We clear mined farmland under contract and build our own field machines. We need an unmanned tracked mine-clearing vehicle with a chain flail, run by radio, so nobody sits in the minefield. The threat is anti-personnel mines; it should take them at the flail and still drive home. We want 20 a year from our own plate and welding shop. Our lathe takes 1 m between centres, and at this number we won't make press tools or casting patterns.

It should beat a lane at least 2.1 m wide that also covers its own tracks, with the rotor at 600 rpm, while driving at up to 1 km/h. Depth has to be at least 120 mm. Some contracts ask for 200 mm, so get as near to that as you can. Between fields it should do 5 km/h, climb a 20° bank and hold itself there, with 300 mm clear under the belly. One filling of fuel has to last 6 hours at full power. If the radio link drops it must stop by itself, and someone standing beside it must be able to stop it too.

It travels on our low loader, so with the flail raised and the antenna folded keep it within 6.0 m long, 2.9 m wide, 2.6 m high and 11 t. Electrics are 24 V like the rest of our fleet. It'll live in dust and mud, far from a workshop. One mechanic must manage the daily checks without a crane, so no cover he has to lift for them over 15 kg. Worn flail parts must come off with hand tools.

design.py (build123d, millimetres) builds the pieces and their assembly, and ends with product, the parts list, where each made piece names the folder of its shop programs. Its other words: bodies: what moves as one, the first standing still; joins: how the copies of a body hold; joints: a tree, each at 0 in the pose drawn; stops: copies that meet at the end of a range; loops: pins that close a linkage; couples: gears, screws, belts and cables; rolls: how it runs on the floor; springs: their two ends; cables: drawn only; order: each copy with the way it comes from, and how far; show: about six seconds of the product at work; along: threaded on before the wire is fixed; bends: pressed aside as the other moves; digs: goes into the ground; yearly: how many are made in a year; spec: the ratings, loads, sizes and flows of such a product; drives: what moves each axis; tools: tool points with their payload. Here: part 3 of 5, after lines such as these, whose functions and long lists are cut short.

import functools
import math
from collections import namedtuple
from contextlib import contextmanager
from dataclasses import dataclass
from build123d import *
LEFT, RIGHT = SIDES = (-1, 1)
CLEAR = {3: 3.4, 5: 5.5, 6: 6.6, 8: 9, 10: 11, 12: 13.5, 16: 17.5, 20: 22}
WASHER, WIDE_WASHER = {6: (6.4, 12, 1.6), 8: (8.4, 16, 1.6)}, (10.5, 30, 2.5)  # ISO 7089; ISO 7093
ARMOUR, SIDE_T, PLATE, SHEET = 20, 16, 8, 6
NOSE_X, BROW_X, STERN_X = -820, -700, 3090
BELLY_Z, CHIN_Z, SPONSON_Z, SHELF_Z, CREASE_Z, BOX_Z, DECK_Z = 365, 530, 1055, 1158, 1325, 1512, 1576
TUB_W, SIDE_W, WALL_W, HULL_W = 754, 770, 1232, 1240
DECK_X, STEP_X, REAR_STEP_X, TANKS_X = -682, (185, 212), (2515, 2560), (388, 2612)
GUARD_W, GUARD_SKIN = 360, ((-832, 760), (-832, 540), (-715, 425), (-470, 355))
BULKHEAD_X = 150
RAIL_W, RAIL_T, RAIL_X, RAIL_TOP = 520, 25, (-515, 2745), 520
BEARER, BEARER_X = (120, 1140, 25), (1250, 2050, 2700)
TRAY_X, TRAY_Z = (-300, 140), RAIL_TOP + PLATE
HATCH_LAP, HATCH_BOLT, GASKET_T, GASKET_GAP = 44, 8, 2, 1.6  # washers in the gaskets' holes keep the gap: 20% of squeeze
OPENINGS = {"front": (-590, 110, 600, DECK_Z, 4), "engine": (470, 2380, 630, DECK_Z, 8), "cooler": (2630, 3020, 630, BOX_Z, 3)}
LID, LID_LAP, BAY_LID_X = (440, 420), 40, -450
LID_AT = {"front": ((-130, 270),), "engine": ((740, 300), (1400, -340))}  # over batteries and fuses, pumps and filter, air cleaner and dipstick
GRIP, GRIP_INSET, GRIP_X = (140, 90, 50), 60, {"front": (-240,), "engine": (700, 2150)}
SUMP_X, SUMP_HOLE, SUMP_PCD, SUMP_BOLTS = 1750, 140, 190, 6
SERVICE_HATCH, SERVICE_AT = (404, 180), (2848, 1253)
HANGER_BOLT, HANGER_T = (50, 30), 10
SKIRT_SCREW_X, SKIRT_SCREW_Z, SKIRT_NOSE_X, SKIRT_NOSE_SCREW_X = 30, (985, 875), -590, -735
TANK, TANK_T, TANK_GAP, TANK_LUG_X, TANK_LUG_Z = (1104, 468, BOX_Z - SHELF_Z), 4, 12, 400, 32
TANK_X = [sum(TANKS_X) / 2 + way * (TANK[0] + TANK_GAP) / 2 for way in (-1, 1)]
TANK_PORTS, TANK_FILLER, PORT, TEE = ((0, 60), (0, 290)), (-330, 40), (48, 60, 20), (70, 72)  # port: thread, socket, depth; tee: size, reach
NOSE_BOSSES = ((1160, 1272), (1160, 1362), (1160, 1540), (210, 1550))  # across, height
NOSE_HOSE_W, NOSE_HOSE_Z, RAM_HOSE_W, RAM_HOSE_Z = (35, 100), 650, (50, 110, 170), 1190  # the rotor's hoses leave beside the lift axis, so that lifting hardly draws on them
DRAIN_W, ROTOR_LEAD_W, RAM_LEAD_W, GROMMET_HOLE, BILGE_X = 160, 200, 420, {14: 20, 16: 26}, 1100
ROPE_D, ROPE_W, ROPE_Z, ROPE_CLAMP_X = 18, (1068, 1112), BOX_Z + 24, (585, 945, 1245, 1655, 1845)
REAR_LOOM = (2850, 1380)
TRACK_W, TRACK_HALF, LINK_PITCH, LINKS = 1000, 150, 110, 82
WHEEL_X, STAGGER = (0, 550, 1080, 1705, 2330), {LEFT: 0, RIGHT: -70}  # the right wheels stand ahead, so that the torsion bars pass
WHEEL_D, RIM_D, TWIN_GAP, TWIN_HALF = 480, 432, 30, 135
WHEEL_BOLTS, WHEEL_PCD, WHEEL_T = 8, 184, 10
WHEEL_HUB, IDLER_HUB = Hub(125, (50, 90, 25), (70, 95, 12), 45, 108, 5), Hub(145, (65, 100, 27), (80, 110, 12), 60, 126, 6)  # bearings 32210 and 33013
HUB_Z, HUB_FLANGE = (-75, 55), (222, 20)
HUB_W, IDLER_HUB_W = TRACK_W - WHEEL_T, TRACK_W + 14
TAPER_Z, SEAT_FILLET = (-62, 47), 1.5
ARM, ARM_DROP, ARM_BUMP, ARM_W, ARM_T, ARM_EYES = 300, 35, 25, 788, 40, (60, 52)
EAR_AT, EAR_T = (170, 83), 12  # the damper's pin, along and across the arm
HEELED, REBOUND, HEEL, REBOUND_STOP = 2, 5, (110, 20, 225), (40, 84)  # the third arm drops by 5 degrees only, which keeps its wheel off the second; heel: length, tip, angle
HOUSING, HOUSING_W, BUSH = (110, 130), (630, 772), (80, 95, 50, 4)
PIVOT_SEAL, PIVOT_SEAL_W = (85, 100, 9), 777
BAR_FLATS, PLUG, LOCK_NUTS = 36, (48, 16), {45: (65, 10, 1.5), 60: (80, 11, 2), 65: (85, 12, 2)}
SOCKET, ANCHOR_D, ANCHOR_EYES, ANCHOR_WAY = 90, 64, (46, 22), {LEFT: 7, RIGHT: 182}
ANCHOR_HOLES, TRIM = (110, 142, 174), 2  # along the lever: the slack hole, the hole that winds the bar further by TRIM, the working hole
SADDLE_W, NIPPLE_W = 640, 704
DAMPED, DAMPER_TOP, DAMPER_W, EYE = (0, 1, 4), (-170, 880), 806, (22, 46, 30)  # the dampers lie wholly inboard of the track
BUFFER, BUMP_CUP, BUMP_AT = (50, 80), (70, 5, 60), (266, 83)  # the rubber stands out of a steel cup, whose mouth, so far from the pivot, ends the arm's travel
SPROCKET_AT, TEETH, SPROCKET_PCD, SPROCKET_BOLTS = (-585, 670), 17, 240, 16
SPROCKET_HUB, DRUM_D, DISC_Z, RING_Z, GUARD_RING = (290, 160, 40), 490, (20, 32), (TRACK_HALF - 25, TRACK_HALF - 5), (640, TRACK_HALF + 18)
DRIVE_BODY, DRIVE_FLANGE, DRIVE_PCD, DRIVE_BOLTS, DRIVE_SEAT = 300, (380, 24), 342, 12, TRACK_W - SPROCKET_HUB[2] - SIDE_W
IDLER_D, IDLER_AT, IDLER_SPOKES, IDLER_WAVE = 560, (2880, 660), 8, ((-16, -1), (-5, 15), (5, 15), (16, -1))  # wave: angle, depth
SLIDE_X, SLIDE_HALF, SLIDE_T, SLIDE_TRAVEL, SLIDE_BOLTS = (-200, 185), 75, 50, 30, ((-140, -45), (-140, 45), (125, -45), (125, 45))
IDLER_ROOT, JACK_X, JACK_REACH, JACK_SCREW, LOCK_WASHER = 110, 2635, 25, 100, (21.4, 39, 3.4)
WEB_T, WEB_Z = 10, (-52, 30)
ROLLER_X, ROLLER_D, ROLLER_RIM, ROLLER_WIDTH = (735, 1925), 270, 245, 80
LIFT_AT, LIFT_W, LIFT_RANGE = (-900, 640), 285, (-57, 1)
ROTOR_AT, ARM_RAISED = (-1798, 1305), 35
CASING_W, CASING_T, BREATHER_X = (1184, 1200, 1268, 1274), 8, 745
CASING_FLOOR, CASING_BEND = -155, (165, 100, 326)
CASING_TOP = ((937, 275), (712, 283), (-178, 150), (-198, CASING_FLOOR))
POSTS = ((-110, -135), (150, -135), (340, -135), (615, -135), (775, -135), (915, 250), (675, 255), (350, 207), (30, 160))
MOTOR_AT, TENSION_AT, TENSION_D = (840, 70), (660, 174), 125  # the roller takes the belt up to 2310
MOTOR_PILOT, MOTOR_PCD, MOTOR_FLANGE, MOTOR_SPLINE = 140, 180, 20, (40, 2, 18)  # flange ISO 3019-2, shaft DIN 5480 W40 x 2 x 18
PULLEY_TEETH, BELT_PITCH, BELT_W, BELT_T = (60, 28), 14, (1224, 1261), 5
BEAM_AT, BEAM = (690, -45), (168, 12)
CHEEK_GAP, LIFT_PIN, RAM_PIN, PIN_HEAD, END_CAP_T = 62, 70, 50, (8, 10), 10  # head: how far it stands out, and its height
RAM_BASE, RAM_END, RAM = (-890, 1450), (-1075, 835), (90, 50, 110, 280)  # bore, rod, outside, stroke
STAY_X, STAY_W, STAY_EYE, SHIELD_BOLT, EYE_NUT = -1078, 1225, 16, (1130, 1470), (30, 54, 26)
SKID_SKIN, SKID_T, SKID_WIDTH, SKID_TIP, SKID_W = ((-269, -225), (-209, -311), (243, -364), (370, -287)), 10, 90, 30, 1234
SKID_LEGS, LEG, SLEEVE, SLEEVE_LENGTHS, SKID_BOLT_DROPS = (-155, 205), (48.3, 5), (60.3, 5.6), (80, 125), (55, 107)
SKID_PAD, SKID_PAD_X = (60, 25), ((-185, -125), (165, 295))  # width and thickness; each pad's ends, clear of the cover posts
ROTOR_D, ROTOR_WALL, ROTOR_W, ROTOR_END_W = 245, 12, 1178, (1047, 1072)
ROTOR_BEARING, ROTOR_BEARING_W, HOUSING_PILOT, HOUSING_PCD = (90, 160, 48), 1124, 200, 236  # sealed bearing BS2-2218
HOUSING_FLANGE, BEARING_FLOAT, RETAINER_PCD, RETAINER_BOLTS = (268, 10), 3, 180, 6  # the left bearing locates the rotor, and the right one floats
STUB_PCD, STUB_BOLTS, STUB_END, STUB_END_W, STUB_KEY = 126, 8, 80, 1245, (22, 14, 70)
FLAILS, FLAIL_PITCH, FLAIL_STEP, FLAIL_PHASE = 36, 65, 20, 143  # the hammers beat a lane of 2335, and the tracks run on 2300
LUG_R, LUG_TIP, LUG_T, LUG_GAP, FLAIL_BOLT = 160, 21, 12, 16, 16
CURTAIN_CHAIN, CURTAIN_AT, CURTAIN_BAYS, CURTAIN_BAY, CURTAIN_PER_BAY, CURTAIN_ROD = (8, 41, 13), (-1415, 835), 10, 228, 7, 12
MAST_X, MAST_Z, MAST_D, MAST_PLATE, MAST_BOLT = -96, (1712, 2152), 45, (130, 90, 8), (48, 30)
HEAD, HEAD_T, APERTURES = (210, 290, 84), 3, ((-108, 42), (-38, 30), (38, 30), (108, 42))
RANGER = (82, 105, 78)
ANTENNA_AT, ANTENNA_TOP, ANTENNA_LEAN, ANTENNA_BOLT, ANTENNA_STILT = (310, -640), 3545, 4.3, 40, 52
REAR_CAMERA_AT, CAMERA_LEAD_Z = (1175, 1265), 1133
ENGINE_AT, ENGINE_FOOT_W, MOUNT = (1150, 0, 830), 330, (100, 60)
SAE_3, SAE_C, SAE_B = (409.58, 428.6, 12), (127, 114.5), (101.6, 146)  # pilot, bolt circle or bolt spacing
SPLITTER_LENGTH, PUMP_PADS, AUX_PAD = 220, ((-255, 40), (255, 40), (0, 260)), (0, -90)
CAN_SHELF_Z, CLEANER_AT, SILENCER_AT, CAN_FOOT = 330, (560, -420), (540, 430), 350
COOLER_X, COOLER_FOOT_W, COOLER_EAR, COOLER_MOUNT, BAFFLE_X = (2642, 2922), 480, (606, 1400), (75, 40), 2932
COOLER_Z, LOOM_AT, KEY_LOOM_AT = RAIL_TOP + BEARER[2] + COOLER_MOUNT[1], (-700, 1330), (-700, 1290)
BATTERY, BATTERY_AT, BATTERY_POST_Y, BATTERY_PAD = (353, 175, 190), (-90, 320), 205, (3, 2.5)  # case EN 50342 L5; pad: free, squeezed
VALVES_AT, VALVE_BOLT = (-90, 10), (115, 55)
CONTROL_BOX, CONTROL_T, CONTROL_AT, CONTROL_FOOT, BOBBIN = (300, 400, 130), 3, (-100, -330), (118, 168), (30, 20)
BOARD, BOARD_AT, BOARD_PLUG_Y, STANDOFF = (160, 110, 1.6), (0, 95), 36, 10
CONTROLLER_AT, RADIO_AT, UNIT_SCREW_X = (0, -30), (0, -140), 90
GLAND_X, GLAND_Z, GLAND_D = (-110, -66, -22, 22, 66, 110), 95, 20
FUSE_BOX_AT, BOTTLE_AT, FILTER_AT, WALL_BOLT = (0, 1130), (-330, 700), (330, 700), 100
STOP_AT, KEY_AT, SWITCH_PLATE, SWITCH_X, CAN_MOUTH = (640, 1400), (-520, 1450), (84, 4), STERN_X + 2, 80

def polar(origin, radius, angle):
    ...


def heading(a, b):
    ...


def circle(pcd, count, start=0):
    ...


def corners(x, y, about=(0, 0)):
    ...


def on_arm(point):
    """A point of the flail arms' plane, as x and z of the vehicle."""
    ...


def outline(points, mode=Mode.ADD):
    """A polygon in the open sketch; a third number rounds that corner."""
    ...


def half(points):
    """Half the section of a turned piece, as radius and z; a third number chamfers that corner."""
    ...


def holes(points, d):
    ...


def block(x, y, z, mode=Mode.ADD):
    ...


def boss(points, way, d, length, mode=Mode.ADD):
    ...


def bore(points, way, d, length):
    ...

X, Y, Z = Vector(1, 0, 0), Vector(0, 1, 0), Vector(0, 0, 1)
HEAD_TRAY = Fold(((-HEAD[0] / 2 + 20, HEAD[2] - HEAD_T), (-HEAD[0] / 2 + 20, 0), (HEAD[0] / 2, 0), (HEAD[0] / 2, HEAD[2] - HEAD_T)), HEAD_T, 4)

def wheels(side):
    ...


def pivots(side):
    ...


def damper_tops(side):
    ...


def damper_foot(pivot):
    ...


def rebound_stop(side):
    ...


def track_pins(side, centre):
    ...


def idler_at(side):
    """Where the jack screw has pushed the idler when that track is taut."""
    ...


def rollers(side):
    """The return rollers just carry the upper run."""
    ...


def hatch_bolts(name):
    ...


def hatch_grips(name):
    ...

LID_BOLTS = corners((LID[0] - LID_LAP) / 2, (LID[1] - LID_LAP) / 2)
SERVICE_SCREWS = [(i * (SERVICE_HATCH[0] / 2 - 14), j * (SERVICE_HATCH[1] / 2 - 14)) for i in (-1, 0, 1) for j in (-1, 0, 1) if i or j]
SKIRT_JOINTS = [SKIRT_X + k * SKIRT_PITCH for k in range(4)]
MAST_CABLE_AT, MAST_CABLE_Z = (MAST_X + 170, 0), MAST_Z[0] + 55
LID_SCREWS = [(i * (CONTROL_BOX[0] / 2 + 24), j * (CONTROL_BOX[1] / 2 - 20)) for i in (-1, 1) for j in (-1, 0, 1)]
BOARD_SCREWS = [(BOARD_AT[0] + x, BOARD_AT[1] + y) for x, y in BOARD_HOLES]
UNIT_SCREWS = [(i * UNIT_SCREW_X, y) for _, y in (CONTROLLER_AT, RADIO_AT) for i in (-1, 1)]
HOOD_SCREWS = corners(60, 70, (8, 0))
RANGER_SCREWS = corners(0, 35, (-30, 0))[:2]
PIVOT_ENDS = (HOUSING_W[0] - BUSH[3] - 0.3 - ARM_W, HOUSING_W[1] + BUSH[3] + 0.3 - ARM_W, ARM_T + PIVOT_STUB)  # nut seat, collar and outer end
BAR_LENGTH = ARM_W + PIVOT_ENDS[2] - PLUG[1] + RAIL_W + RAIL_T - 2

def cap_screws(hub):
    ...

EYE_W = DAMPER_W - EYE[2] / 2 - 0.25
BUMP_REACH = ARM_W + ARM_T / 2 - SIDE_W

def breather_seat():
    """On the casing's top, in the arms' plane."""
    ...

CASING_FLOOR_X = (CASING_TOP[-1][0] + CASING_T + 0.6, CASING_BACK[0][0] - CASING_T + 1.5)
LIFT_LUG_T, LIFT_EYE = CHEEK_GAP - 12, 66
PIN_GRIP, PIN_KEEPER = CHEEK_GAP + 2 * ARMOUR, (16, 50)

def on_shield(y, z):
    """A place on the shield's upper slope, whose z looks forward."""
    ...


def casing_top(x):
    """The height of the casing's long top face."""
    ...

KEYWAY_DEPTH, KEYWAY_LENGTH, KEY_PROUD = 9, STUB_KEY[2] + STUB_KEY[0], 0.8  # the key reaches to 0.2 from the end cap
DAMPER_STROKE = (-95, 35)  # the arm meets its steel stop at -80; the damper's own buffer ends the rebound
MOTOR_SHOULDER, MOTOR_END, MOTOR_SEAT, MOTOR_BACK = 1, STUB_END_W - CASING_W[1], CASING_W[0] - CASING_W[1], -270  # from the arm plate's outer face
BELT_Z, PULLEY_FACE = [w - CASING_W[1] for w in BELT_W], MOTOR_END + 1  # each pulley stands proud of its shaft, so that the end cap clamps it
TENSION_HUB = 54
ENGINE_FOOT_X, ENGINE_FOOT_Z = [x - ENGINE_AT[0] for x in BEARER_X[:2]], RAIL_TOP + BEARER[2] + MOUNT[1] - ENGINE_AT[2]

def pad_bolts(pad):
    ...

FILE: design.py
def make_tank_tee(cock=False):
    """z = 0 on the tank's wall; it is screwed in from the engine room, and hoses join it from all sides."""
    (d, reach), r = TEE, PORT[0] / 2
    with BuildPart() as tee:
        revolve(half([(0, reach + d / 2), (d / 2, reach + d / 2, 3), (d / 2, reach - d / 2), (r + 4, reach - d / 2), (r + 4, 0), (r, 0), (r, 2 - PORT[2]), (r - 4, 2 - PORT[2]),
                      (r - 4, reach + r), (0, reach + r)]))
        with BuildSketch(Plane.XY.offset(reach + d / 2)):
            RegularPolygon(18, 6, major_radius=False)
        extrude(amount=12)
        if cock:
            block((-12, 80), (-10, 10), (reach + d / 2 + 12, reach + d / 2 + 17))  # lever
    return tee.part


def make_key_switch():
    with BuildPart() as switch:
        revolve(half([(0, -45), (11, -45), (11, 0), (15, 0), (15, 12, 2), (0, 12)]))
        block((-1.2, 1.2), (-11, 11), (12, 34))
        block((-1.5, 1.5), (10, 12.7), (-3, 0))  # nib
    return switch.part


def make_stop_button():
    with BuildPart() as button:
        revolve(half([(0, -45), (11, -45), (11, 0), (20, 0), (20, 10), (12, 10), (12, 22), (22, 22), (22, 34, 5), (0, 34)]))
        block((-1.5, 1.5), (10, 12.7), (-3, 0))  # nib
    return button.part


def make_filler_cap():  # neck and screw cap as one
    with BuildPart() as cap:
        revolve(half([(30, -TANK_T), (34.8, -TANK_T), (34.8, 0), (44, 0), (44, 16), (52, 16), (52, 34, 5), (0, 34), (0, 20), (30, 20)]))
    return cap.part


def make_grip():
    """A pan with a bar for a hand or a sling's hook; z = 0 under its flange"""
    x, y, depth = GRIP
    with BuildPart() as grip:
        for grow, z, height, mode in ((10, 3, 3, Mode.ADD), (0, 0, depth, Mode.ADD), (-3, 3, depth, Mode.SUBTRACT)):
            with BuildSketch(Plane.XY.offset(z)):
                RectangleRounded(x + 2 * grow, y + 2 * grow, 20 + grow)
            extrude(amount=-height, mode=mode)
        boss([(2 - x / 2, 0, -4)], X, 12, x - 4)
    return grip.part


def make_rear_camera():
    """z = 0 on its bracket, y up; it looks to both sides."""
    with BuildPart() as camera:
        block((-50, 50), (-70, 70), (0, 6))
        block((-45, 45), (-44, 44), (6, 30))
        block((-55, 55), (-58, 58), (30, 150))
        bore([(0, way * 55, 0) for way in (-1, 1)], Z, CLEAR[8], 6)
        bore([(0, way * 55, 6) for way in (-1, 1)], Z, 22, 144)
        for way in (-1, 1):
            bore([(way * 55, y, 62) for y in (-28, 28)], -way * X, 36, 22)
    return camera.part


def make_head_unit(d):
    """Camera or lamp with a threaded nose."""
    with BuildPart() as unit:
        revolve(half([(0, -70), (d / 2 - 0.2, -70), (d / 2 - 0.2, 0), (d / 2 + 2, 0), (d / 2 + 2, 3), (d / 2 - 3, 3), (d / 2 - 5, 0), (0, 1.5)]))
    return unit.part


def make_range_finder():
    with BuildPart() as ranger:
        block((-RANGER[0] / 2 + 3, RANGER[0] / 2), (-RANGER[1] / 2, RANGER[1] / 2), (0, RANGER[2]))
        bore([(0, y, 0) for _, y in RANGER_SCREWS], Z, 5, 12)
    return ranger.part


def make_range_window():
    with BuildPart() as window:
        block((-RANGER[0] / 2, -RANGER[0] / 2 + 3), (-RANGER[1] / 2, RANGER[1] / 2), (2, RANGER[2]))
    return window.part


ANTENNA_FOOT = DECK_Z + ANTENNA_STILT
ANTENNA_KNUCKLE, ANTENNA_ROD = 70, (ANTENNA_TOP - ANTENNA_FOOT - 70) / math.cos(math.radians(ANTENNA_LEAN))
ANTENNA_TILT = Pos(0, 0, ANTENNA_KNUCKLE) * Rot(0, -ANTENNA_LEAN, 0)


def make_antenna():
    """Rod antenna on a folding spring base."""
    coils = [(27 + 3 * (k % 2), 28 + 6 * k) for k in range(13)]
    with BuildPart() as antenna:
        with BuildSketch():
            RectangleRounded(2 * ANTENNA_BOLT + 30, 2 * ANTENNA_BOLT + 30, 12)
            holes(corners(ANTENNA_BOLT, ANTENNA_BOLT), CLEAR[8])
        extrude(amount=16)
        boss([(0, 0, 16)], Z, 62, ANTENNA_KNUCKLE - 16)
        boss([(0, 0, 0)], -Z, 20, 25)  # N connector
        with Locations(ANTENNA_TILT):
            add(Solid.revolve(half([(0, -10), (27, -10), *coils, (27, 110), (22, 135), (22, 240), (21, 240), (20, ANTENNA_ROD - 500), (20, ANTENNA_ROD, 5), (0, ANTENNA_ROD)]).face(), 360, Axis.Z))
        boss([(0, -50, ANTENNA_KNUCKLE - 4)], Y, 36, 90)  # clamp knob
    return antenna.part


def make_flag():
    """Its closed sleeve lies on the antenna, from z = 0 down; it hangs forward."""
    with BuildPart() as flag:
        with BuildSketch(Plane.XZ):
            outline([(-15, -50), (-175, -150), (-190, -300), (-300, -390), (-385, -485), (-200, -460), (-15, -445)])
        extrude(amount=0.5, both=True)
        boss([(0, 0, 1.5)], -Z, 43, 470)
        bore([(0, 0, 0)], -Z, 40.2, 470)
    return flag.part


# ================================================================ where each copy sits, in the order of assembly

PLACES, BODIES, JOINS, JOINTS, STOPS, LOOPS, COUPLES, SPRINGS, BENDS, ORDER = {}, {"hull": []}, [], [], [], [], [], [], [], []
OPEN_STEPS = [ORDER]
LOCKED = " with thread lock"  # as the whole vehicle shakes; the other screws have lock nuts or wedge washers


def copy_of(piece, place, body="hull"):
    PLACES.setdefault(piece, []).append(place)
    BODIES.setdefault(body, []).append(name := f"{piece}-{len(PLACES[piece])}")
    return name


def step(names, way=None, travel=None, path=None, **how):
    OPEN_STEPS[-1].append({"put": names, **({"from": list(way), "travel": travel} if way else {"path": [list(move) for move in path]} if path else {}), **how})


def join(name, others, how):
    JOINS.extend([name, other, how] for other in ([others] if isinstance(others, str) else others))


def axis_of(place):
    return (place * Pos(0, 0, 1)).position - place.position


def fit(piece, places, way=None, travel=None, body="hull", **holds):
    """Puts a copy, or a list of copies, in from a way, or along its own z if way is 1 or -1. holds: weld=..., press=... name what it is joined to."""
    many = isinstance(places, list)
    names = [copy_of(piece, place, body) for place in (places if many else [places])]
    way = axis_of(places[0] if many else places) * way if isinstance(way, int) else way
    step(names, way, travel, **{word: holds.pop(word) for word in ("path", "in_place") if word in holds})
    for name in names:
        for how, others in holds.items():
            join(name, others, how)
    return names if many else names[0]


def screw(piece, place, points, z, body="hull", travel=None, by=()):
    """Screws that bear at height z of a place; they come along its z. by: the moves that bring them into a tight spot, from there outward."""
    places, travel = [place * Pos(x, y, z) for x, y in points], travel or int(piece.split("x")[1]) + 2
    return fit(piece + LOCKED, places, body=body, path=[axis_of(place) * travel, *by]) if by else fit(piece + LOCKED, places, 1, travel, body)


@contextmanager
def aside(name, way=None, travel=None, **how):
    """What is fitted within is built aside, and then put in as one."""
    OPEN_STEPS.append([])
    yield
    steps = OPEN_STEPS.pop()
    OPEN_STEPS[-1].append({"group": name, "steps": steps})
    step(["@" + name], way, travel, **how)


def hinge(name, on, point, y, **more):
    JOINTS.append({"name": name, "type": "hinge", "on": on, "moves": name, "at": [point[0], y, point[1]], "axis": [0, 1, 0], **more})
    return name


def facing(side, point, w, angle=0, way=1):
    """A place at x, z = point, whose z looks outboard (or inboard) and whose x stands at an angle to the vehicle's."""
    x, z = polar((0, 0), 1, angle)
    return Plane((point[0], side * w, point[1]), x_dir=(x, 0, z), z_dir=(0, side * way, 0)).location


def upright(side, w, t, point=(0, 0)):
    """The place of a plate that is drawn as x and z, and stands from w to w + t."""
    return Plane((point[0], side * w + t * (side > 0), point[1]), x_dir=X, z_dir=-Y).location


def across(x, y=0, z=0, way=1):
    """A place whose z looks to the rear (or the front), with y up."""
    return Plane((x, y, z), x_dir=Y * way, z_dir=X * way).location


def toward(side, a, b, w):
    """The place of a strut with its eye at a, that points to b."""
    return Pos(a[0], side * w, a[1]) * Rot(0, 90 - heading(a, b), 0)


HAND = {LEFT: "left", RIGHT: "right"}
HERE, FLIP, ARM_PLANE = Location(), Rot(180, 0, 0), Pos(ROTOR_AT[0], 0, ROTOR_AT[1]) * Rot(0, ARM_RAISED, 0)
SPONSON_W, CASING_MID = (SIDE_W + WALL_W) / 2, (CASING_W[1] + CASING_W[2]) / 2
STAY_FOOT = Pos(STAY_X, 0, casing_top(STAY_X)) * Rot(0, ARM_RAISED - heading(CASING_TOP[2], CASING_TOP[1]), 0)
SWITCHES = (*(("Stop button", side * STOP_AT[0], STOP_AT[1]) for side in SIDES), ("Key switch", *KEY_AT))
KEPT = {}

def weld_hull():
    """Every seam of hull and flail frame is MAG welded; the joins list those that first hold a piece, and leave out others, as between nose and deck"""
    belly, rails, sides = fit("Belly", HERE), [], {}
    for side in SIDES:
        rails.append(fit(f"Anchor rail {HAND[side]}", upright(side, RAIL_W, RAIL_T), Z, 1300, weld=belly))
        fit(f"Anchor backing {HAND[side]}", upright(side, RAIL_W + RAIL_T, SHEET), Z, 1300, weld=rails[-1])
        KEPT["saddles", side] = fit("Saddle", [upright(side, SADDLE_W, ARMOUR, point) for point in pivots(side)], Z, 100, weld=belly)
    fit("Bearer", [Pos(x, 0, RAIL_TOP) for x in BEARER_X], Z, 700, weld=rails)
    tray = fit("Tray", Pos(0, 0, RAIL_TOP), Z, 700, weld=rails)
    fit("Battery frame", Pos(*BATTERY_AT, TRAY_Z), Z, 700, weld=tray)
    fit("Battery post", [Pos(*BATTERY_AT, TRAY_Z) * Pos(0, side * BATTERY_POST_Y) for side in SIDES], Z, 700, weld=tray)
    for side in SIDES:
        sides[side] = fit(f"Hull side {HAND[side]}", upright(side, TUB_W, SIDE_T), Y * side, 100, weld=belly)
    walls = list(sides.values())
    fit("Bulkhead", across(BULKHEAD_X), Z, 1300, weld=[belly, *walls])
    stern = fit("Stern plate", across(STERN_X - 12), X, 100, weld=[belly, *walls])
    fit("Switch plate", [across(SWITCH_X - SWITCH_PLATE[1], y, z) for _, y, z in SWITCHES], X, 30, weld=stern)
    fit("Bulkhead union", [on_nose(side * w, NOSE_HOSE_Z) for side in SIDES for w in NOSE_HOSE_W], -X, 100, weld=belly)
    nose = fit("Nose plate", HERE, -X, 300, weld=[belly, *walls])
    for side in SIDES:
        out, wall = Y * side, sides[side]
        guard = fit("Drive guard", Pos(0, side * (TUB_W + GUARD_W) / 2, 0), -X - Z, 400, weld=[belly, wall])
        fit("Guard cheek", upright(side, GUARD_W - 10, 10), -X - Z, 300, weld=[belly, guard])
        KEPT["housings", side] = [fit("Arm housing", facing(side, point, SIDE_W, 90), 1, 200, weld=[wall, saddle]) for point, saddle in zip(pivots(side), KEPT["saddles", side])]
        fit("Idler doubler", upright(side, TUB_W - RAIL_T, RAIL_T, IDLER_AT), Z, 1100, weld=wall)
        fit("Jack block", across(JACK_X, side * SIDE_W, IDLER_AT[1], side), out, 100, weld=wall)
        fit("Roller spindle", [facing(side, point, IDLER_HUB_W) for point in rollers(side)], 1, 60, weld=wall)
        fit("Hull pin", [facing(side, point, EYE_W) for point in damper_tops(side).values()], 1, 60, weld=wall)
        fit("Rebound stop", facing(side, rebound_stop(side), TUB_W - 8), 1, 60, weld=wall)
        for x, z in pivots(side):
            place = Pos(x + BUMP_AT[0], side * SIDE_W, z + BUMP_AT[1] + BUMP_CUP[2]) * Rot(0, 0, 90 - 90 * side)
            pad = fit("Bump pad", place, out, 100, weld=wall)
            fit("Bump gusset", place * across(-SIDE_T / 2, 0, SIDE_T), out, 100, weld=[wall, pad])
            cup = fit("Bump cup", place * Pos(0, BUMP_REACH, -BUMP_CUP[2]), out, 100, weld=pad)
            KEPT.setdefault(("cups", side), []).append((cup, place * Pos(0, BUMP_REACH, 0)))
        floor = fit("Sponson floor", Pos(0, side * SIDE_W, SPONSON_Z + PLATE / 2) * Rot(90 - 90 * side, 0, 0), out, 500, weld=[wall, nose])
        roof = fit("Bay roof", Pos(0, side * SPONSON_W, 0), Z, 600, weld=[wall, floor])
        box = fit(f"Rear box {HAND[side]}", Pos(0, side * SPONSON_W, 0), Z, 600, weld=[wall, floor])
        shelf = fit("Tank shelf", Pos(sum(TANKS_X) / 2, side * SPONSON_W, SHELF_Z - PLATE), Z, 500, weld=[wall, roof, box])
        outer = fit("Outer wall", upright(side, WALL_W, PLATE), out, 100, weld=[floor, roof, box, shelf, nose])
        divider = fit("Tank divider", Pos(sum(TANKS_X) / 2 + PLATE / 2, side * (SIDE_W + HULL_W) / 2, SHELF_Z + (TANK[2] - 140) / 2) * Rot(0, -90, 0), Z, 500, weld=[wall, shelf])
        fit("Tank keeper", upright(side, HULL_W, PLATE, (sum(TANKS_X) / 2, KEEPER_Z)), out, 50, weld=divider)
        fit("End keeper", [upright(side, HULL_W, PLATE, (x, KEEPER_Z)) for x in (TANKS_X[0] + 10, TANKS_X[1] - 10)], out, 50, weld=outer)
        fit("Skirt tab", upright(side, HULL_W - 12, 12, (SKIRT_NOSE_SCREW_X, 0)), -Z, 100, weld=outer)
        fit("Lifting eye", upright(side, WALL_W - 30, ARMOUR, (NOSE_X, SPONSON_Z + 42)), -X, 100, weld=nose)
        fit("Lifting eye", Pos(STERN_X, side * 480 - ARMOUR / 2, 712) * Rot(0, 0, 180) * Rot(90, 0, 0), X, 100, weld=belly)
        fit("Handle", Pos(SERVICE_AT[0] + 60, side * (WALL_W - 120), BOX_Z), Z, 60, weld=box)
        for w, z in NOSE_BOSSES:
            fit("Nose boss", on_nose(side * w, z), 1, 50, weld=nose)
        KEPT["lift lug", side] = fit("Lift lug", upright(side, LIFT_W - LIFT_LUG_T / 2, LIFT_LUG_T, LIFT_AT), -X, 100, weld=belly)
        lugs = [fit("Ram lug", upright(side, w, ARMOUR), -X, 200, weld=nose) for w in CHEEK_W]
        weld_keeper(side, RAM_BASE, RAM_PIN, lugs[-1], "hull")
    fit("Nose visor", on_nose(0, DECK_Z - 30) * Pos(0, 0, 30) * Rot(0, 90, 0), -X + Z, 100, weld=nose)
    fit("Cooler baffle", across(BAFFLE_X), Z, 1100, weld=walls)
    fit("Deck", HERE, Z, 200, weld=walls)


KEEPER_Z, CHEEK_W = 1310, (LIFT_W - CHEEK_GAP / 2 - ARMOUR, LIFT_W + CHEEK_GAP / 2)


def on_nose(y, z):
    """A place on the nose plate, whose z looks out of it."""
    slope = math.degrees(math.atan2(BROW_X - NOSE_X, DECK_Z - CREASE_Z)) * (z > CREASE_Z)
    return Pos(NOSE_X + (z - CREASE_Z) * math.tan(math.radians(slope)), y, z) * Rot(0, slope - 90, 0)


def weld_keeper(side, point, d, cheek, body):
    fit("Pin keeper", facing(side, point, CHEEK_W[0] + PIN_GRIP) * Pos(-d / 2 - 1.5 - PIN_KEEPER[0] / 2, 0, 0), 1, 30, body, weld=cheek)


def fit_bearing(kind, place, hub, body, carrier, way):
    cup = copy_of(f"{kind} bearing cup", place, body)
    step([cup, copy_of(f"{kind} bearing cone", place, carrier)], way, 100)
    join(cup, hub, "press")


def fit_hub(side, place, body, carrier, build, size=WHEEL_HUB):
    """A hub on its two taper roller bearings; build() puts the hub together and names it."""
    out, (kind, nut) = Y * side, ("Hub", "Spindle nut") if size == WHEEL_HUB else ("Idler", "Idler nut")
    with aside(body, out, 320):
        hub = build()
        fit_bearing(kind, place * Pos(0, 0, TAPER_Z[0]), hub, body, carrier, -out)
        fit(f"{kind} seal", place * Pos(0, 0, HUB_Z[0]), -out, 100, body, press=hub)
    fit_bearing(kind, place * Pos(0, 0, TAPER_Z[1]) * FLIP, hub, body, carrier, out)
    fit(nut, place * Pos(0, 0, TAPER_Z[1]), out, 100, carrier)
    fit(f"{kind} cap", place * Pos(0, 0, HUB_Z[1]), out, 100, body)  # on liquid gasket, over a hub packed with grease
    screw("Bolt M8x20", place, cap_screws(size), HUB_Z[1] + 8, body)


SHAFTS = ((-560, -305), (480, 1185), (1315, 1985), (2115, 2375))  # stretches of the floor that lie open under the hatches


def way_up(x0, x1):
    """The moves from the floor, between x0 and x1, out through a hatch."""
    shift = min((max(a - x0, min(0, b - x1)) for a, b in SHAFTS if (a > BULKHEAD_X) == (x1 > BULKHEAD_X)), key=abs)
    return [X * shift + Z * 20, Z * 1200]


def fit_anchors(side):
    """The far ends of that side's torsion bars. On the vehicle each lever is bolted in its working hole, which winds the bar up by that station's WIND_UP;
    the hull is jacked up for this, so that the arms hang. It is drawn in the slack hole, as a piece can't be drawn twisted"""
    root, tip = ANCHOR_EYES
    for k, pivot in enumerate(pivots(side)):
        place = facing(side, pivot, -RAIL_W, ANCHOR_WAY[side])
        bolt, _, end = (polar(pivot, r, ANCHOR_WAY[side])[0] for r in ANCHOR_HOLES)
        with aside(f"{HAND[side]} anchor {k + 1}", path=[Y * side * 30, *way_up(min(pivot[0] - root, end - tip), max(pivot[0] + root, end + tip))]):
            sleeve = fit("Anchor sleeve", facing(side, pivot, -RAIL_W - RAIL_T, -ARM_DROP))
            fit("Anchor lever", place, 1, 100, weld=sleeve)
        screw("Bolt M20x45", place, [(ANCHOR_HOLES[0], 0)], RAIL_T, travel=100, by=way_up(bolt - tip, bolt + tip))


def fit_arm(side, k, body):
    out, pivot, housing = Y * side, pivots(side)[k], KEPT["housings", side][k]
    place, drop = facing(side, pivot, ARM_W, -ARM_DROP), Rot(0, 0, -ARM_DROP)
    fit("Arm bush", facing(side, pivot, HOUSING_W[1]), out, 80, press=housing)
    fit("Pivot seal", facing(side, pivot, PIVOT_SEAL_W), out, 80, press=housing)
    hatchward = [Z * 250, X * 350 * (k == 1) - out * 400, Z * 1100]
    fit("Arm bush", facing(side, pivot, HOUSING_W[0], way=-1), path=[-out * 52, *hatchward], press=housing)
    fit("Grease nipple", Pos(pivot[0], side * NIPPLE_W, pivot[1] + HOUSING[0] / 2), path=hatchward)
    with aside(f"{HAND[side]} arm {k + 1}", out, 300):
        shaft = fit("Pivot shaft", place, body=body)
        arm = fit("Middle road arm" if k == HEELED else "Road arm", upright(side, ARM_W, ARM_T, pivot) * drop, out, 60, body, weld=shaft)
        fit("Wheel spindle", place * Pos(ARM, 0, HUB_W - ARM_W), out, 60, body, weld=arm)
        if k in DAMPED:
            ear = fit("Arm ear", upright(side, ARM_W - EAR_T, EAR_T, pivot) * drop, -out, 60, body, weld=arm)
            fit("Arm pin", facing(side, damper_foot(pivot), EYE_W), out, 60, body, weld=ear)
    fit("Pivot nut", place * Pos(0, 0, PIVOT_ENDS[0]) * FLIP, body=body, path=[-out * 25, *hatchward])
    return place, arm


def fit_damper(side, ends, bodies):
    """It is pushed on its two pins."""
    out = Y * side
    step([copy_of(piece, toward(side, a, b, DAMPER_W), body) for piece, (a, b), body in zip(("Damper body", "Damper rod"), (ends, ends[::-1]), bodies[:2])], out, 100)
    for end, body in zip(ends, bodies[2:]):
        fit("Wide washer M10", facing(side, end, EYE_W + EYE[2] + 0.5), out, 50, body)
        screw("Bolt M10x20", facing(side, end, EYE_W + EYE[2] + 0.5), [(0, 0)], WIDE_WASHER[2], body)


def add_strut(name, on, carrier, ends, y, stroke):
    """The joints of a strut whose barrel hangs on one body and whose rod is pinned to another."""
    hinge(name, on, ends[0], y)
    x, z = polar((0, 0), 1, heading(*ends))
    JOINTS.append({"name": name + " rod", "type": "slide", "on": name, "moves": name + " rod", "at": [ends[1][0], y, ends[1][1]], "axis": [x, 0, z], "range": stroke})
    LOOPS.append({"between": [name + " rod", carrier], "at": [ends[1][0], y, ends[1][1]], "axis": [0, 1, 0]})


def fit_station(side, k):
    out, pivot, arm_body = Y * side, pivots(side)[k], f"{HAND[side]} road arm {k + 1}"
    cup, seat = KEPT["cups", side][k]
    buffer = fit("Bump buffer", seat, -Z, 100)
    place, arm = fit_arm(side, k, arm_body)
    bar = fit("Torsion bar", place * Pos(0, 0, PIVOT_ENDS[2] - PLUG[1] - 1), out, BAR_LENGTH + 100)
    fit("Pivot plug", place * Pos(0, 0, PIVOT_ENDS[2]), out, 50, arm_body)
    hinge(arm_body, "hull", pivot, side * SIDE_W, range=[-ARM_BUMP, 0])
    SPRINGS.append({"copy": bar, "from": ["hull", [pivot[0], -side * (RAIL_W + RAIL_T / 2), pivot[1]]], "to": [arm_body, [pivot[0], side * ARM_W, pivot[1]]]})
    STOPS.append({"joint": arm_body, "at": -ARM_BUMP, "between": [arm, cup]})
    BENDS.append([buffer, arm])
    if k in DAMPED:
        name, ends = f"{HAND[side]} damper {k + 1}", (damper_foot(pivot), damper_tops(side)[k])
        fit_damper(side, ends, (name, name + " rod", arm_body, "hull"))
        add_strut(name, arm_body, "hull", ends, side * DAMPER_W, list(DAMPER_STROKE))
    return arm_body


def fit_road_wheel(side, k, arm_body):
    out, wheel, body = Y * side, wheels(side)[k], f"{HAND[side]} road wheel {k + 1}"
    hub = facing(side, wheel, HUB_W)
    fit_hub(side, hub, body, arm_body, lambda: fit("Wheel hub", hub, body=body))
    for way in (-1, 1):
        with aside(f"{body} half {way + 2}", out, 320):
            disc = fit("Wheel disc", facing(side, wheel, TRACK_W, way=way), body=body)
            tyre = fit("Wheel tyre", facing(side, wheel, TRACK_W, way=way), body=body, in_place="poured", overmould=disc)  # pressed and vulcanised on
    screw("Bolt M16x40", hub, circle(WHEEL_PCD, WHEEL_BOLTS, 22.5), 2 * WHEEL_T, body)
    return hinge(body, arm_body, wheel, side * TRACK_W), tyre


def fit_webbed_wheel(side, point, body, kind, width):
    """An idler or a return roller: a hub with two webs and two rims."""
    out, place, rims, idler = Y * side, facing(side, point, IDLER_HUB_W), [], kind == "Idler"

    def build():
        hub = fit("Idler hub" if idler else "Web hub", place, body=body)
        for way, z in ((-1, WEB_Z[0] - WEB_T), (1, WEB_Z[1])):
            web = fit(kind + " web", place * Pos(0, 0, z), out * way, 100, body, weld=hub)
            piece = "Idler outer rim" if idler and way > 0 else kind + " rim"
            rims.append(fit(piece, facing(side, point, TRACK_W + way * TWIN_GAP, way=way), out * way, width + 30, body, weld=web))
        if idler:
            fit("Idler rib", [place * Rot(0, 0, 360 * k / IDLER_SPOKES) * Pos(0, 0, z + WEB_T) * Rot(90, 0, 0) for k in range(IDLER_SPOKES)], out, 100, body, weld=[web, rims[-1]])
        else:  # a roller's tyres are pressed and vulcanised on
            rims.extend([fit("Roller tyre", facing(side, point, TRACK_W + way * TWIN_GAP, way=way), body=body, in_place="poured", overmould=rim) for way, rim in zip((-1, 1), rims)])
        return hub

    fit_hub(side, place, body, "hull", build, IDLER_HUB if idler else WHEEL_HUB)
    return hinge(body, "hull", point, side * TRACK_W), rims[-1]


def fit_sprocket(side):
    out, body = Y * side, f"{HAND[side]} track"
    phase = next(heading(SPROCKET_AT, pin) for pin in track_pins(side, idler_at(side)) if pin[0] < SPROCKET_AT[0] - 250)
    case, place = facing(side, SPROCKET_AT, SIDE_W), facing(side, SPROCKET_AT, TRACK_W, phase)
    KEPT["drive", side] = [copy_of("Travel drive", case), copy_of("Travel drive output", facing(side, SPROCKET_AT, SIDE_W, phase), body)]
    step(KEPT["drive", side], out, 500)
    screw("Bolt M16x40", case, circle(DRIVE_PCD, DRIVE_BOLTS, 15), DRIVE_FLANGE[1])
    with aside(f"{HAND[side]} sprocket", out, 400):
        hub, teeth = fit("Sprocket hub", place, body=body), []
        for way in (-1, 1):
            turned = facing(side, SPROCKET_AT, TRACK_W, phase, way)
            disc = fit("Sprocket disc", turned * Pos(0, 0, DISC_Z[0]), 1, 50, body, weld=hub)
            drum = fit("Sprocket drum", turned * Pos(0, 0, DISC_Z[1]), 1, 50, body, weld=disc)
            teeth.append(fit("Tooth ring", turned * Pos(0, 0, RING_Z[0]), 1, 50, body, weld=drum))
        fit("Guard ring", place * Pos(0, 0, GUARD_RING[1]), 1, 50, body, weld=drum)
    screw("Bolt M16x100", place, circle(SPROCKET_PCD, SPROCKET_BOLTS), SPROCKET_HUB[2], body)
    KEPT["teeth", side] = teeth[-1]
    return hinge(body, "hull", SPROCKET_AT, side * TRACK_W), teeth


def fit_idler_slide(side):
    """A jack screw pushes it back until the track is taut; four bolts then clamp it, and a socket reaches them through the slot in the idler's webs."""
    out, idler, face = Y * side, idler_at(side), SIDE_W + SLIDE_T
    with aside(f"{HAND[side]} idler slide", out, 100):
        slide = fit("Idler slide", upright(side, SIDE_W, SLIDE_T, idler))
        fit("Idler spindle", facing(side, idler, IDLER_HUB_W), 1, 60, weld=slide)
    for piece, w in (("Wedge washer M20", face), ("Bolt M20x90", face + LOCK_WASHER[2])):
        fit(piece, [facing(side, IDLER_AT, w) * Pos(x, y, 0) for x, y in SLIDE_BOLTS], 1, 95)
    with aside(f"{HAND[side]} jack screw", -X, 70):
        fit("Bolt M20x100", across(idler[0] + SLIDE_X[0] - JACK_SCREW, side * (SIDE_W + JACK_REACH), idler[1], -1))
        fit("Thin nut M20", across(JACK_X - RAIL_T / 2, side * (SIDE_W + JACK_REACH), idler[1], -1), X, 80)


def fit_running_gear(side):
    out, idler = Y * side, idler_at(side)
    arms = [fit_station(side, k) for k in range(len(WHEEL_X))]
    runs = [fit_road_wheel(side, k, arm) for k, arm in enumerate(arms)]
    fit_idler_slide(side)
    runs.append(fit_webbed_wheel(side, idler, f"{HAND[side]} idler", "Idler", TWIN_HALF))
    runs += [fit_webbed_wheel(side, point, f"{HAND[side]} roller {k + 1}", "Roller", ROLLER_WIDTH) for k, point in enumerate(rollers(side))]
    drive, teeth = fit_sprocket(side)
    for x in SKIRT_JOINTS:
        place = Pos(x, side * HULL_W, 0) * Rot(0, 0, 90 * side)
        fit("Skirt hanger", place, out, 100)
        screw("Bolt M8x20", place * FLIP, [(-HANGER_BOLT[0], way * HANGER_BOLT[1]) for way in (-1, 1)], HANGER_T - SPONSON_Z, by=[X * 120, out * 200])
    track = fit(f"Track {HAND[side]}", Pos(0, side * TRACK_W, 0), in_place="wound")
    COUPLES.extend({"follows": joint, "drive": drive, "between": [rim, teeth[k % 2]], "belt": track} for k, (joint, rim) in enumerate(runs))


def fit_power_pack():
    for piece, (y, z) in (("Fire bottle", BOTTLE_AT), ("Oil filter", FILTER_AT)):
        place = across(BULKHEAD_X + PLATE, y, z)
        fit(piece, place, path=[[460, 0, 0], [0, 0, 1300]])
        screw("Bolt M8x16", place, [(way * WALL_BOLT, 0) for way in (-1, 1)], 6, travel=460, by=[Z * 1300])
    feet, engine = [(x, side * ENGINE_FOOT_W) for x in BEARER_X[:2] for side in SIDES], Pos(*ENGINE_AT)
    fit("Engine mount", [Pos(x, y, RAIL_TOP + BEARER[2]) for x, y in feet], Z, 1100)
    with aside("power pack", Z, 1100):
        fit("Engine", engine)
        fit("Splitter gearbox", engine, -X, 50)
        for y, z in circle(SAE_3[1], SAE_3[2], 15):
            screw("Bolt M10x35", engine * across(0, way=-1), [(-y, z)], 16, by=[Vector(0, y, z) * 2])
        for piece, pad in zip(("Track pump", "Track pump", "Rotor pump", "Auxiliary pump"), (*PUMP_PADS, AUX_PAD)):
            place = engine * across(-SPLITTER_LENGTH, *pad, way=-1)
            fit(piece, place, 1, 50)
            for y, z in ((y - pad[0], z - pad[1]) for y, z in pad_bolts(pad)):
                screw("Bolt M12x40", place, [(-y, z)], 20, by=[Y * y * 0.6, Z * 700] if z else [Y * y * 0.4, -Z * 300])
    for side in SIDES:
        screw("Bolt M16x45", HERE, [foot for foot in feet if foot[1] * side > 0], ENGINE_AT[2] + ENGINE_FOOT_Z + 20, by=[Y * side * 230, Z * 1000])
    for piece, (x, y) in (("Air cleaner", CLEANER_AT), ("Silencer", SILENCER_AT)):
        place = engine * Pos(x, y, CAN_SHELF_Z)
        fit(piece, place, Z, 500)
        screw("Bolt M12x30", place, [(way * CAN_FOOT, 0) for way in (-1, 1)], 10)
    fit("Drain plug", Pos(BILGE_X, 0, BELLY_Z) * FLIP, 1, 30)
    fit("Sump cover", place := Pos(SUMP_X, 0, BELLY_Z) * FLIP, 1, 30)
    screw("Bolt M12x35", place, circle(SUMP_PCD, SUMP_BOLTS), SIDE_T)


def fit_cooler():
    """It stands on two rubber mounts, and two more hold its top to the baffle."""
    for point in (KEY_LOOM_AT, LOOM_AT):
        fit("Cable gland", across(BAFFLE_X, *point, way=-1), path=[-X * 15, Y * 105, Z * 300])
    feet, ears = [(BEARER_X[2], side * COOLER_FOOT_W) for side in SIDES], [across(BAFFLE_X, side * COOLER_EAR[0], COOLER_EAR[1], -1) for side in SIDES]
    fit("Cooler mount", [Pos(x, y, COOLER_Z - COOLER_MOUNT[1]) for x, y in feet], Z, 1100)
    for side, ear in zip(SIDES, ears):
        fit("Cooler mount", ear, path=[-X * 30, -Y * side * 60, Z * 300])
        fit("Lock nut M12", ear * FLIP * Pos(0, 0, SHEET), path=[X * 25, Z * 300])
    fit("Cooler pack", Pos(sum(COOLER_X) / 2, 0, COOLER_Z), Z, 1100)
    screw("Bolt M12x30", HERE, feet, COOLER_Z + 12)
    for ear in ears:
        screw("Bolt M12x30", ear, [(0, 0)], COOLER_MOUNT[1] + 12, by=[Z * 300])


CONTROL_FACE = CONTROL_BOX[1] / 2 - 4


def fit_electrics():
    place = across(BULKHEAD_X, *FUSE_BOX_AT, way=-1)
    fit("Fuse box", place, path=[[-80, 0, 0], [0, 0, 700]])
    screw("Bolt M8x16", place, [(way * WALL_BOLT, 0) for way in (-1, 1)], 6, travel=80, by=[Z * 700])
    fit("Valve block", Pos(*VALVES_AT, TRAY_Z), Z, 1100)
    screw("Bolt M8x25", Pos(*VALVES_AT, TRAY_Z), corners(*VALVE_BOLT), 15)
    place = Pos(*BATTERY_AT, TRAY_Z)
    for side in SIDES:
        fit("Battery", place * Pos(0, side * BATTERY[1] / 2), Z, 1100)
    with aside("battery clamp", Z, 900):
        clamp = fit("Battery clamp", place * Pos(0, 0, BATTERY[2] + BATTERY_PAD[1]))
        fit("Battery pad", place * Pos(0, 0, BATTERY[2] + BATTERY_PAD[1] - BATTERY_PAD[0]), -Z, 20, glue=clamp)
    screw("Bolt M8x20", place, [(0, side * BATTERY_POST_Y) for side in SIDES], BATTERY[2] + BATTERY_PAD[1] + PLATE)
    fit("Box mount", [Pos(x, y, TRAY_Z) for x, y in corners(*CONTROL_FOOT, CONTROL_AT)], Z, 1100)
    box = Pos(*CONTROL_AT, TRAY_Z + BOBBIN[1])
    with aside("control box", Z, 1100):
        tub = fit("Control tub", box)
        for side in SIDES:
            fit("Control end", box * upright(side, CONTROL_FACE - CONTROL_T, CONTROL_T), Z, 150, weld=tub)
        for points, z in ((UNIT_SCREWS, 0), (LID_SCREWS, CONTROL_BOX[2] - CONTROL_T)):
            fit("Clinch nut M5", [box * Pos(x, y, z) * FLIP for x, y in points], -Z, 20, press=tub)
        for side in SIDES:
            fit("Cable gland", [box * facing(side, (x, GLAND_Z), CONTROL_FACE) for x in GLAND_X], 1, 30)
            fit("Gland nut", [box * facing(side, (x, GLAND_Z), CONTROL_FACE - CONTROL_T, way=-1) for x in GLAND_X], path=[-Y * side * 20, Z * 100])
        fit("Standoff", [box * Pos(x, y, 0) for x, y in BOARD_SCREWS], -Z, 20, press=tub)
        fit("Valve driver board", box * Pos(*BOARD_AT, STANDOFF), Z, 150)
        screw("Cap screw M3x8", box, BOARD_SCREWS, STANDOFF + BOARD[2])
        fit("Vehicle controller", box * Pos(*CONTROLLER_AT, CONTROL_T), Z, 150)
        fit("Radio", box * Pos(*RADIO_AT, CONTROL_T), Z, 150)
        screw("Cap screw M5x10", box, UNIT_SCREWS, CONTROL_T + 4)
    screw("Bolt M8x12", box, corners(*CONTROL_FOOT), CONTROL_T)
    fit("Control gasket", box * Pos(0, 0, CONTROL_BOX[2]), Z, 1000)
    fit("Washer M6", [box * Pos(x, y, CONTROL_BOX[2]) for x, y in LID_SCREWS], Z, 1000)
    fit("Control lid", box * Pos(0, 0, CONTROL_BOX[2] + GASKET_GAP), Z, 1000)
    screw("Cap screw M5x12", box, LID_SCREWS, CONTROL_BOX[2] + GASKET_GAP + CONTROL_T)
    for piece, y, z in SWITCHES:
        place = across(SWITCH_X, y, z)
        fit(piece, place, X, 80)
        fit("Button nut", place * Pos(0, 0, -SWITCH_PLATE[1]) * FLIP, path=[-X * 55, -X * 40 - Y * y / 6, Z * 300])
    fit("Cable gland", Pos(*ANTENNA_AT, DECK_Z - PLATE) * FLIP, path=[-Z * 20, X * 300 + Y * 100, Z * 200])
    fit("Cable gland", [on_nose(-ROTOR_LEAD_W, NOSE_HOSE_Z), *(on_nose(side * RAM_LEAD_W, RAM_HOSE_Z) for side in SIDES)], -X, 30)
    fit("Small grommet", [on_nose(side * w, z) for side in SIDES for w, z in ((DRAIN_W, NOSE_HOSE_Z), *((w, RAM_HOSE_Z) for w in RAM_HOSE_W))], -X, 25)
    for side in SIDES:
        fit("Cable gland", facing(side, REAR_LOOM, SIDE_W), path=[Y * side * 30, Y * side * 100 + Z * (SERVICE_AT[1] - REAR_LOOM[1]), Y * side * 500])
        fit("Cable gland", across(STERN_X, side * REAR_CAMERA_AT[0], CAMERA_LEAD_Z), X, 30)
        place = across(STERN_X, side * REAR_CAMERA_AT[0], REAR_CAMERA_AT[1])
        fit("Rear camera", place, X, 50)
        screw("Cap screw M8x16", place, [(0, way * 55) for way in (-1, 1)], 6, travel=170)


def fit_lid(place):
    """A lid of 9 kg for the daily service."""
    fit("Lid gasket", place, Z, 100)
    fit("Washer M8", [place * Pos(x, y, 0) for x, y in LID_BOLTS], Z, 100)
    with aside(f"service lid {len(PLACES['Lid gasket'])}", Z, 100):
        lid = fit("Service lid", place * Pos(0, 0, GASKET_GAP))
        fit("Grip", place * Pos(0, 0, GASKET_GAP + SHEET), Z, 60, weld=lid)
    fit("Lid bolt", [place * Pos(x, y, GASKET_GAP + SHEET) for x, y in LID_BOLTS], Z, 20)


def fit_covers():
    for side in SIDES:
        out = Y * side
        for x in TANK_X:
            place = Pos(x, side * (HULL_W - TANK[1] / 2), SHELF_Z)
            turned = place * Rot(0, 0, -90 * side)
            ports = [facing(side, (x + dx, SHELF_Z + dz), HULL_W - TANK[1], way=-1) for dx, dz in TANK_PORTS]
            with aside(f"tank {x:.0f} {HAND[side]}", Z, 500):
                floor = fit("Tank floor", place)
                shell = fit("Tank shell", turned, Z, 400, weld=floor)
                fit("Tank socket", [port * FLIP for port in ports], -out, 30, weld=shell)
                fit("Tank lug", [upright(side, SIDE_W, ARMOUR, (x + way * TANK_LUG_X, BOX_Z)) for way in (-1, 1)], Z, 60, weld=shell)
                fit("Handle", place * Pos(-TANK[0] / 2 + 130, side * 140, TANK[2]), Z, 60, weld=shell)
                fit("Filler cap", turned * Pos(*TANK_FILLER[::-1], TANK[2]), Z, 60, weld=shell)
                if side == LEFT:
                    fit("Rope clamp", [across(at, -sum(ROPE_W) / 2, BOX_Z) for at in ROPE_CLAMP_X if abs(at - x) < TANK[0] / 2], Z, 60, weld=shell)
            screw("Bolt M12x35", facing(side, (x, BOX_Z + TANK_LUG_Z), SIDE_W), [(way * TANK_LUG_X, 0) for way in (-1, 1)], ARMOUR)
            for piece, port in zip(("Tank cock", "Tank tee"), ports):
                fit(piece, port, path=[-out * 40, -out * 140, Z * 450])
        fit("Service hatch", upright(side, HULL_W, 4, SERVICE_AT), out, 50)
        screw("Button screw M8x12", facing(side, SERVICE_AT, HULL_W), SERVICE_SCREWS, 4)
        fit("Front skirt", upright(side, HULL_W, SHEET, (SKIRT_JOINTS[0], 0)), out, 50)
        fit("Skirt", [upright(side, HULL_W, SHEET, (x, 0)) for x in SKIRT_JOINTS[:-1]], out, 50)
        fit("Tail skirt", upright(side, HULL_W, SHEET, (SKIRT_JOINTS[-1], 0)), out, 50)
        points = [(x + way * SKIRT_SCREW_X, z) for x in SKIRT_JOINTS for way in (-1, 1) for z in SKIRT_SCREW_Z] + [(SKIRT_NOSE_SCREW_X, SKIRT_SCREW_Z[0])]
        fit("Button screw M10x16" + LOCKED, [facing(side, point, HULL_W + SHEET) for point in points], 1, 25)
        for w, z in NOSE_BOSSES:
            screw("Bolt M10x12", on_nose(side * w, z), [(0, 0)], 26)
        fit_lid(Pos(BAY_LID_X, side * SPONSON_W, DECK_Z))
    with aside("engine hatch", Z, 100):  # slung by its four grips, it comes off for a change of the power pack
        hatch = fit("Engine hatch", Pos(0, 0, DECK_Z))
        fit("Grip", [Pos(x, y, DECK_Z + SHEET) for x, y in hatch_grips("engine")], Z, 60, weld=hatch)
    fit("Cooler hatch", Pos(0, 0, BOX_Z), Z, 100)
    for name in ("engine", "cooler"):
        screw("Bolt M8x16", HERE, hatch_bolts(name), OPENINGS[name][3] + SHEET)
    fit("Hatch gasket", Pos(0, 0, DECK_Z), Z, 100)
    fit("Washer M8", [Pos(x, y, DECK_Z) for x, y in hatch_bolts("front")], Z, 100)
    stand = Pos(MAST_X, 0, MAST_Z[0])
    with aside("front hatch", Z, 100):
        hatch = fit("Front hatch", Pos(0, 0, DECK_Z + GASKET_GAP))
        fit("Grip", [Pos(x, y, DECK_Z + GASKET_GAP + SHEET) for x, y in hatch_grips("front")], Z, 60, weld=hatch)
        legs = fit("Mast leg", [Pos(MAST_X + way * MAST_BOLT[0], 0, DECK_Z + GASKET_GAP + SHEET) for way in (-1, 1)], Z, 50, weld=hatch)
        fit("Mast stand", stand, Z, 50, weld=legs)
        fit("Cable gland", Pos(*MAST_CABLE_AT, DECK_Z + GASKET_GAP + SHEET), Z, 30)
    screw("Bolt M8x16", HERE, hatch_bolts("front"), DECK_Z + GASKET_GAP + SHEET)
    for name, z in (("engine", DECK_Z), ("front", DECK_Z + GASKET_GAP)):
        for x, y in LID_AT[name]:
            fit_lid(Pos(x, y, z + SHEET))


def fit_masts():
    t, stand, head = MAST_PLATE[2], Pos(MAST_X, 0, MAST_Z[0]), Pos(MAST_X, 0, MAST_Z[1] + MAST_PLATE[2])
    with aside("mast", Z, 50):
        tube = fit("Mast tube", stand * Pos(0, 0, 2 * t))
        fit("Mast flange", stand * Pos(0, 0, t), -Z, 50, weld=tube)
        top = fit("Mast stand", head * Pos(0, 0, -t), Z, 50, weld=tube)
        for turn in (0, 180):
            fit("Mast gusset", head * Rot(0, 0, turn) * Pos(MAST_D / 2, 2, -t) * Rot(90, 0, 0), X * (1 - turn / 90), 60, weld=[tube, top])
    screw("Bolt M8x16", stand, corners(*MAST_BOLT), 2 * t)
    with aside("head tray", Z, 50):
        tray = fit("Head tray", head)
        fit("Head post", [head * Pos(x, y, HEAD_T) for x, y in HOOD_SCREWS], Z, 100, weld=tray)
    screw("Bolt M8x12", head, corners(*MAST_BOLT), HEAD_T)
    fit("Cable grommet", head * Pos(0, 0, HEAD_T), Z, 100)
    fit("Cable grommet", across(MAST_X + MAST_D / 2 - 1, 0, MAST_CABLE_Z), X, 20)
    for y, d in APERTURES:
        place, kind = head * across(HEAD_TRAY.skin[0][0], y, HEAD[2] / 2 + 2, -1), "Head lamp" if d > 35 else "Head camera"
        fit(kind, place, 1, 100)
        fit(kind + " nut", place * Pos(0, 0, -HEAD_T) * FLIP, path=[[72, 0, 0], [0, 0, 100]])
    with aside("head hood", Z, 100):
        fit("Head hood", head * Rot(0, 0, 90))
        place = head * Pos(RANGER_SCREWS[0][0], 0, HEAD[2])
        step([copy_of("Range finder", place), copy_of("Range finder window", place)], Z, 50)
        screw("Cap screw M5x10", head * FLIP, RANGER_SCREWS, HEAD_T - HEAD[2])
    screw("Cap screw M5x10", head, HOOD_SCREWS, HEAD[2])
    foot = Pos(*ANTENNA_AT, ANTENNA_FOOT)
    fit("Antenna stilt", [Pos(x, y, DECK_Z) for x, y in corners(ANTENNA_BOLT, ANTENNA_BOLT, ANTENNA_AT)], Z, 60)
    antenna = fit("Antenna", foot, Z, 60)
    screw("Bolt M8x80", foot, corners(ANTENNA_BOLT, ANTENNA_BOLT), 16)
    fit("Flag", foot * ANTENNA_TILT * Pos(0, 0, ANTENNA_ROD), 1, 500, rests=antenna)

def weld_flail_frame():
    body, beam_at = "lift", on_arm(BEAM_AT)
    beam, cheeks, plates = fit("Cross beam", Pos(beam_at[0], 0, beam_at[1]) * Rot(90, 0, 0), body=body), [], []
    for side in SIDES:
        cheeks += [fit("Lift cheek", upright(side, w, ARMOUR), Y * side, 1000, body, weld=beam) for w in CHEEK_W]
        for point, d in ((LIFT_AT, LIFT_PIN), (RAM_END, RAM_PIN)):
            weld_keeper(side, point, d, cheeks[-1], body)
    shield = fit("Shield", HERE, -X, 500, body, weld=cheeks)
    hangers = [upright(RIGHT, (k - CURTAIN_BAYS / 2) * CURTAIN_BAY - SHEET / 2, SHEET, CURTAIN_AT) for k in range(CURTAIN_BAYS + 1)]
    fit("Curtain hanger", hangers, -Z, 100, body, weld=shield)
    down = axis_of(ARM_PLANE) * -1
    for side in SIDES:
        out, middle = Y * side, ARM_PLANE * Pos(0, side * CASING_MID, 0)
        plate = fit("Arm plate", ARM_PLANE * upright(side, CASING_W[0], CASING_W[1] - CASING_W[0]), out, 200, body, weld=[beam, shield])
        fit("Cover post", [ARM_PLANE * facing(side, point, CASING_W[1]) for point in POSTS], out, 100, body, weld=plate)
        rim = fit("Casing rim", middle, out, 200, body, weld=plate)
        fit("Casing end", middle, out, 200, body, weld=plate)
        floor = fit("Casing floor", middle * Pos(sum(CASING_FLOOR_X) / 2, 0, CASING_FLOOR), out, 200, body, weld=plate)
        for piece, ends in zip(("Skid pad", "Rear skid pad"), SKID_PAD_X):
            fit(piece, ARM_PLANE * Pos(sum(ends) / 2, side * (CASING_W[1] + SKID_PAD[0] / 2), CASING_FLOOR + CASING_T), out, 100, body, weld=[floor, plate])
        for piece, x in zip(("Skid sleeve", "Rear skid sleeve"), SKID_LEGS):
            fit(piece, ARM_PLANE * Pos(x, side * SKID_W, CASING_FLOOR), down, 100, body, weld=floor)
        fit("Shield foot", upright(side, STAY_W - ARMOUR / 2, ARMOUR), out, 100, body, weld=[rim, shield])
        fit("Stay eye", Pos(0, side * STAY_W, 0) * STAY_FOOT * Rot(90, 0, 0), out, 100, body, weld=rim)
        fit("Stay eye", on_shield(side * STAY_W, SHIELD_BOLT[1]) * Pos(0, 0, -PLATE) * Rot(-90, 0, 0), out, 100, body, weld=shield)


def lug_angle(k):
    """From the vehicle's +x; two helices of opposite pairs, which balance each other."""
    return 180 - (FLAIL_PHASE - FLAIL_STEP * (k // 2) + 180 * (k % 2))


def flail_y(k):
    return ((FLAILS - 1) / 2 - k) * FLAIL_PITCH


def fit_rotor():
    axis = lambda side, w, way=1: facing(side, ROTOR_AT, w, -ARM_RAISED, way)
    hinge("rotor", "lift", ROTOR_AT, 0)
    with aside("rotor", -X, 700):
        tube = fit("Rotor tube", axis(RIGHT, 0), body="rotor")
        for side in SIDES:
            fit("Rotor end", axis(side, ROTOR_END_W[1]), 1, 100, "rotor", weld=tube)
            fit("Rotor collar", axis(side, ROTOR_W - PLATE - 2), 1, 50, "rotor", weld=tube)
        for k in range(FLAILS):
            lugs = [facing(RIGHT, ROTOR_AT, flail_y(k) + y, lug_angle(k)) for y in (-LUG_GAP / 2 - LUG_T, LUG_GAP / 2)]
            x, z = polar((0, 0), 1, lug_angle(k))
            fit("Rotor lug", lugs, Vector(x, 0, z), 80, "rotor", weld=tube)
        fit_chains()
    for side in SIDES:
        out, plate = Y * side, axis(side, CASING_W[1])
        stub = fit("Rotor stub", axis(side, ROTOR_END_W[1]), 1, 250, "rotor")
        screw("Cap screw M12x40", axis(side, ROTOR_END_W[1]), circle(STUB_PCD, STUB_BOLTS), 20, "rotor", 200)
        fit("Locating housing" if side == LEFT else "Bearing housing", plate, 1, 150, "lift")
        screw("Bolt M12x25", plate, circle(HOUSING_PCD, 8, 22.5), HOUSING_FLANGE[1], "lift")
        rings = [copy_of(f"Rotor bearing {kind} ring", axis(side, ROTOR_BEARING_W), body) for kind, body in (("outer", "lift"), ("inner", "rotor"))]
        step(rings, out, 150)
        join(rings[1], stub, "press")
        if side == LEFT:
            fit("Bearing retainer", plate * Pos(0, 0, HOUSING_FLANGE[1]), 1, 100, "lift")
            screw("Bolt M8x16", plate, circle(RETAINER_PCD, RETAINER_BOLTS, 30), HOUSING_FLANGE[1] + SHEET, "lift")
        fit("Stub key", axis(side, STUB_END_W + KEY_PROUD) * Pos(STUB_END / 2 - KEYWAY_DEPTH, 0, 0), out, 100, "rotor")
        motor, shaft = facing(side, on_arm(MOTOR_AT), CASING_W[1], -ARM_RAISED), f"{HAND[side]} rotor motor"
        KEPT["motor", side] = [copy_of("Rotor motor", motor, "lift"), copy_of("Rotor motor shaft", motor, shaft)]
        step(KEPT["motor", side], path=[-out * 80, X * 300])
        screw("Bolt M12x35", motor * FLIP, circle(MOTOR_PCD, 4), MOTOR_FLANGE - MOTOR_SEAT, "lift", 280, by=[X * 400])
        pulleys = []
        for piece, cap, place, body in (("Rotor pulley", "Large end cap", plate, "rotor"), ("Motor pulley", "Small end cap", motor, shaft)):
            pulleys.append(fit(piece, place, 1, 100, body))
            fit(cap, place * Pos(0, 0, PULLEY_FACE), 1, 50, body)
            screw("Bolt M12x30", place, [(0, 0)], PULLEY_FACE + END_CAP_T, body)
        belt = fit("Rotor belt", ARM_PLANE * upright(side, BELT_W[0], BELT_W[1] - BELT_W[0]), body="lift", in_place="wound")  # it slides on together with its pulleys
        place, idler = facing(side, on_arm(TENSION_AT), CASING_W[1]), f"{HAND[side]} belt tensioner"
        step([copy_of("Tensioner hub", place, "lift"), roller := copy_of("Tensioner roller", place, idler)], out, 100)
        screw("Bolt M16x70", place, [(0, 0)], TENSION_HUB, "lift")
        COUPLES.append({"follows": hinge(shaft, "lift", on_arm(MOTOR_AT), side * CASING_W[1]), "drive": "rotor", "between": pulleys, "belt": belt})
        COUPLES.append({"follows": hinge(idler, "lift", on_arm(TENSION_AT), side * CASING_MID), "drive": "rotor", "between": [pulleys[0], roller], "belt": belt, "crossed": True})
        fit("Arm cover", ARM_PLANE * upright(side, CASING_W[2], CASING_W[3] - CASING_W[2]), out, 50, "lift")  # on liquid gasket, so that the casing draws air only through its breather
        fit("Button screw M8x20" + LOCKED, [ARM_PLANE * facing(side, point, CASING_W[3]) for point in POSTS], 1, 25, "lift")
        fit("Breather", ARM_PLANE * Pos(0, side * CASING_MID, 0) * breather_seat().location, 1, 30, "lift")
        screw("Bolt M12x25", place := on_shield(side * SHIELD_BOLT[0], SHIELD_BOLT[1]), [(0, 0)], 0, "lift")
        fit("Eye nut", place * FLIP * Pos(0, 0, PLATE), 1, 30, "lift")
        fit_skid(side)
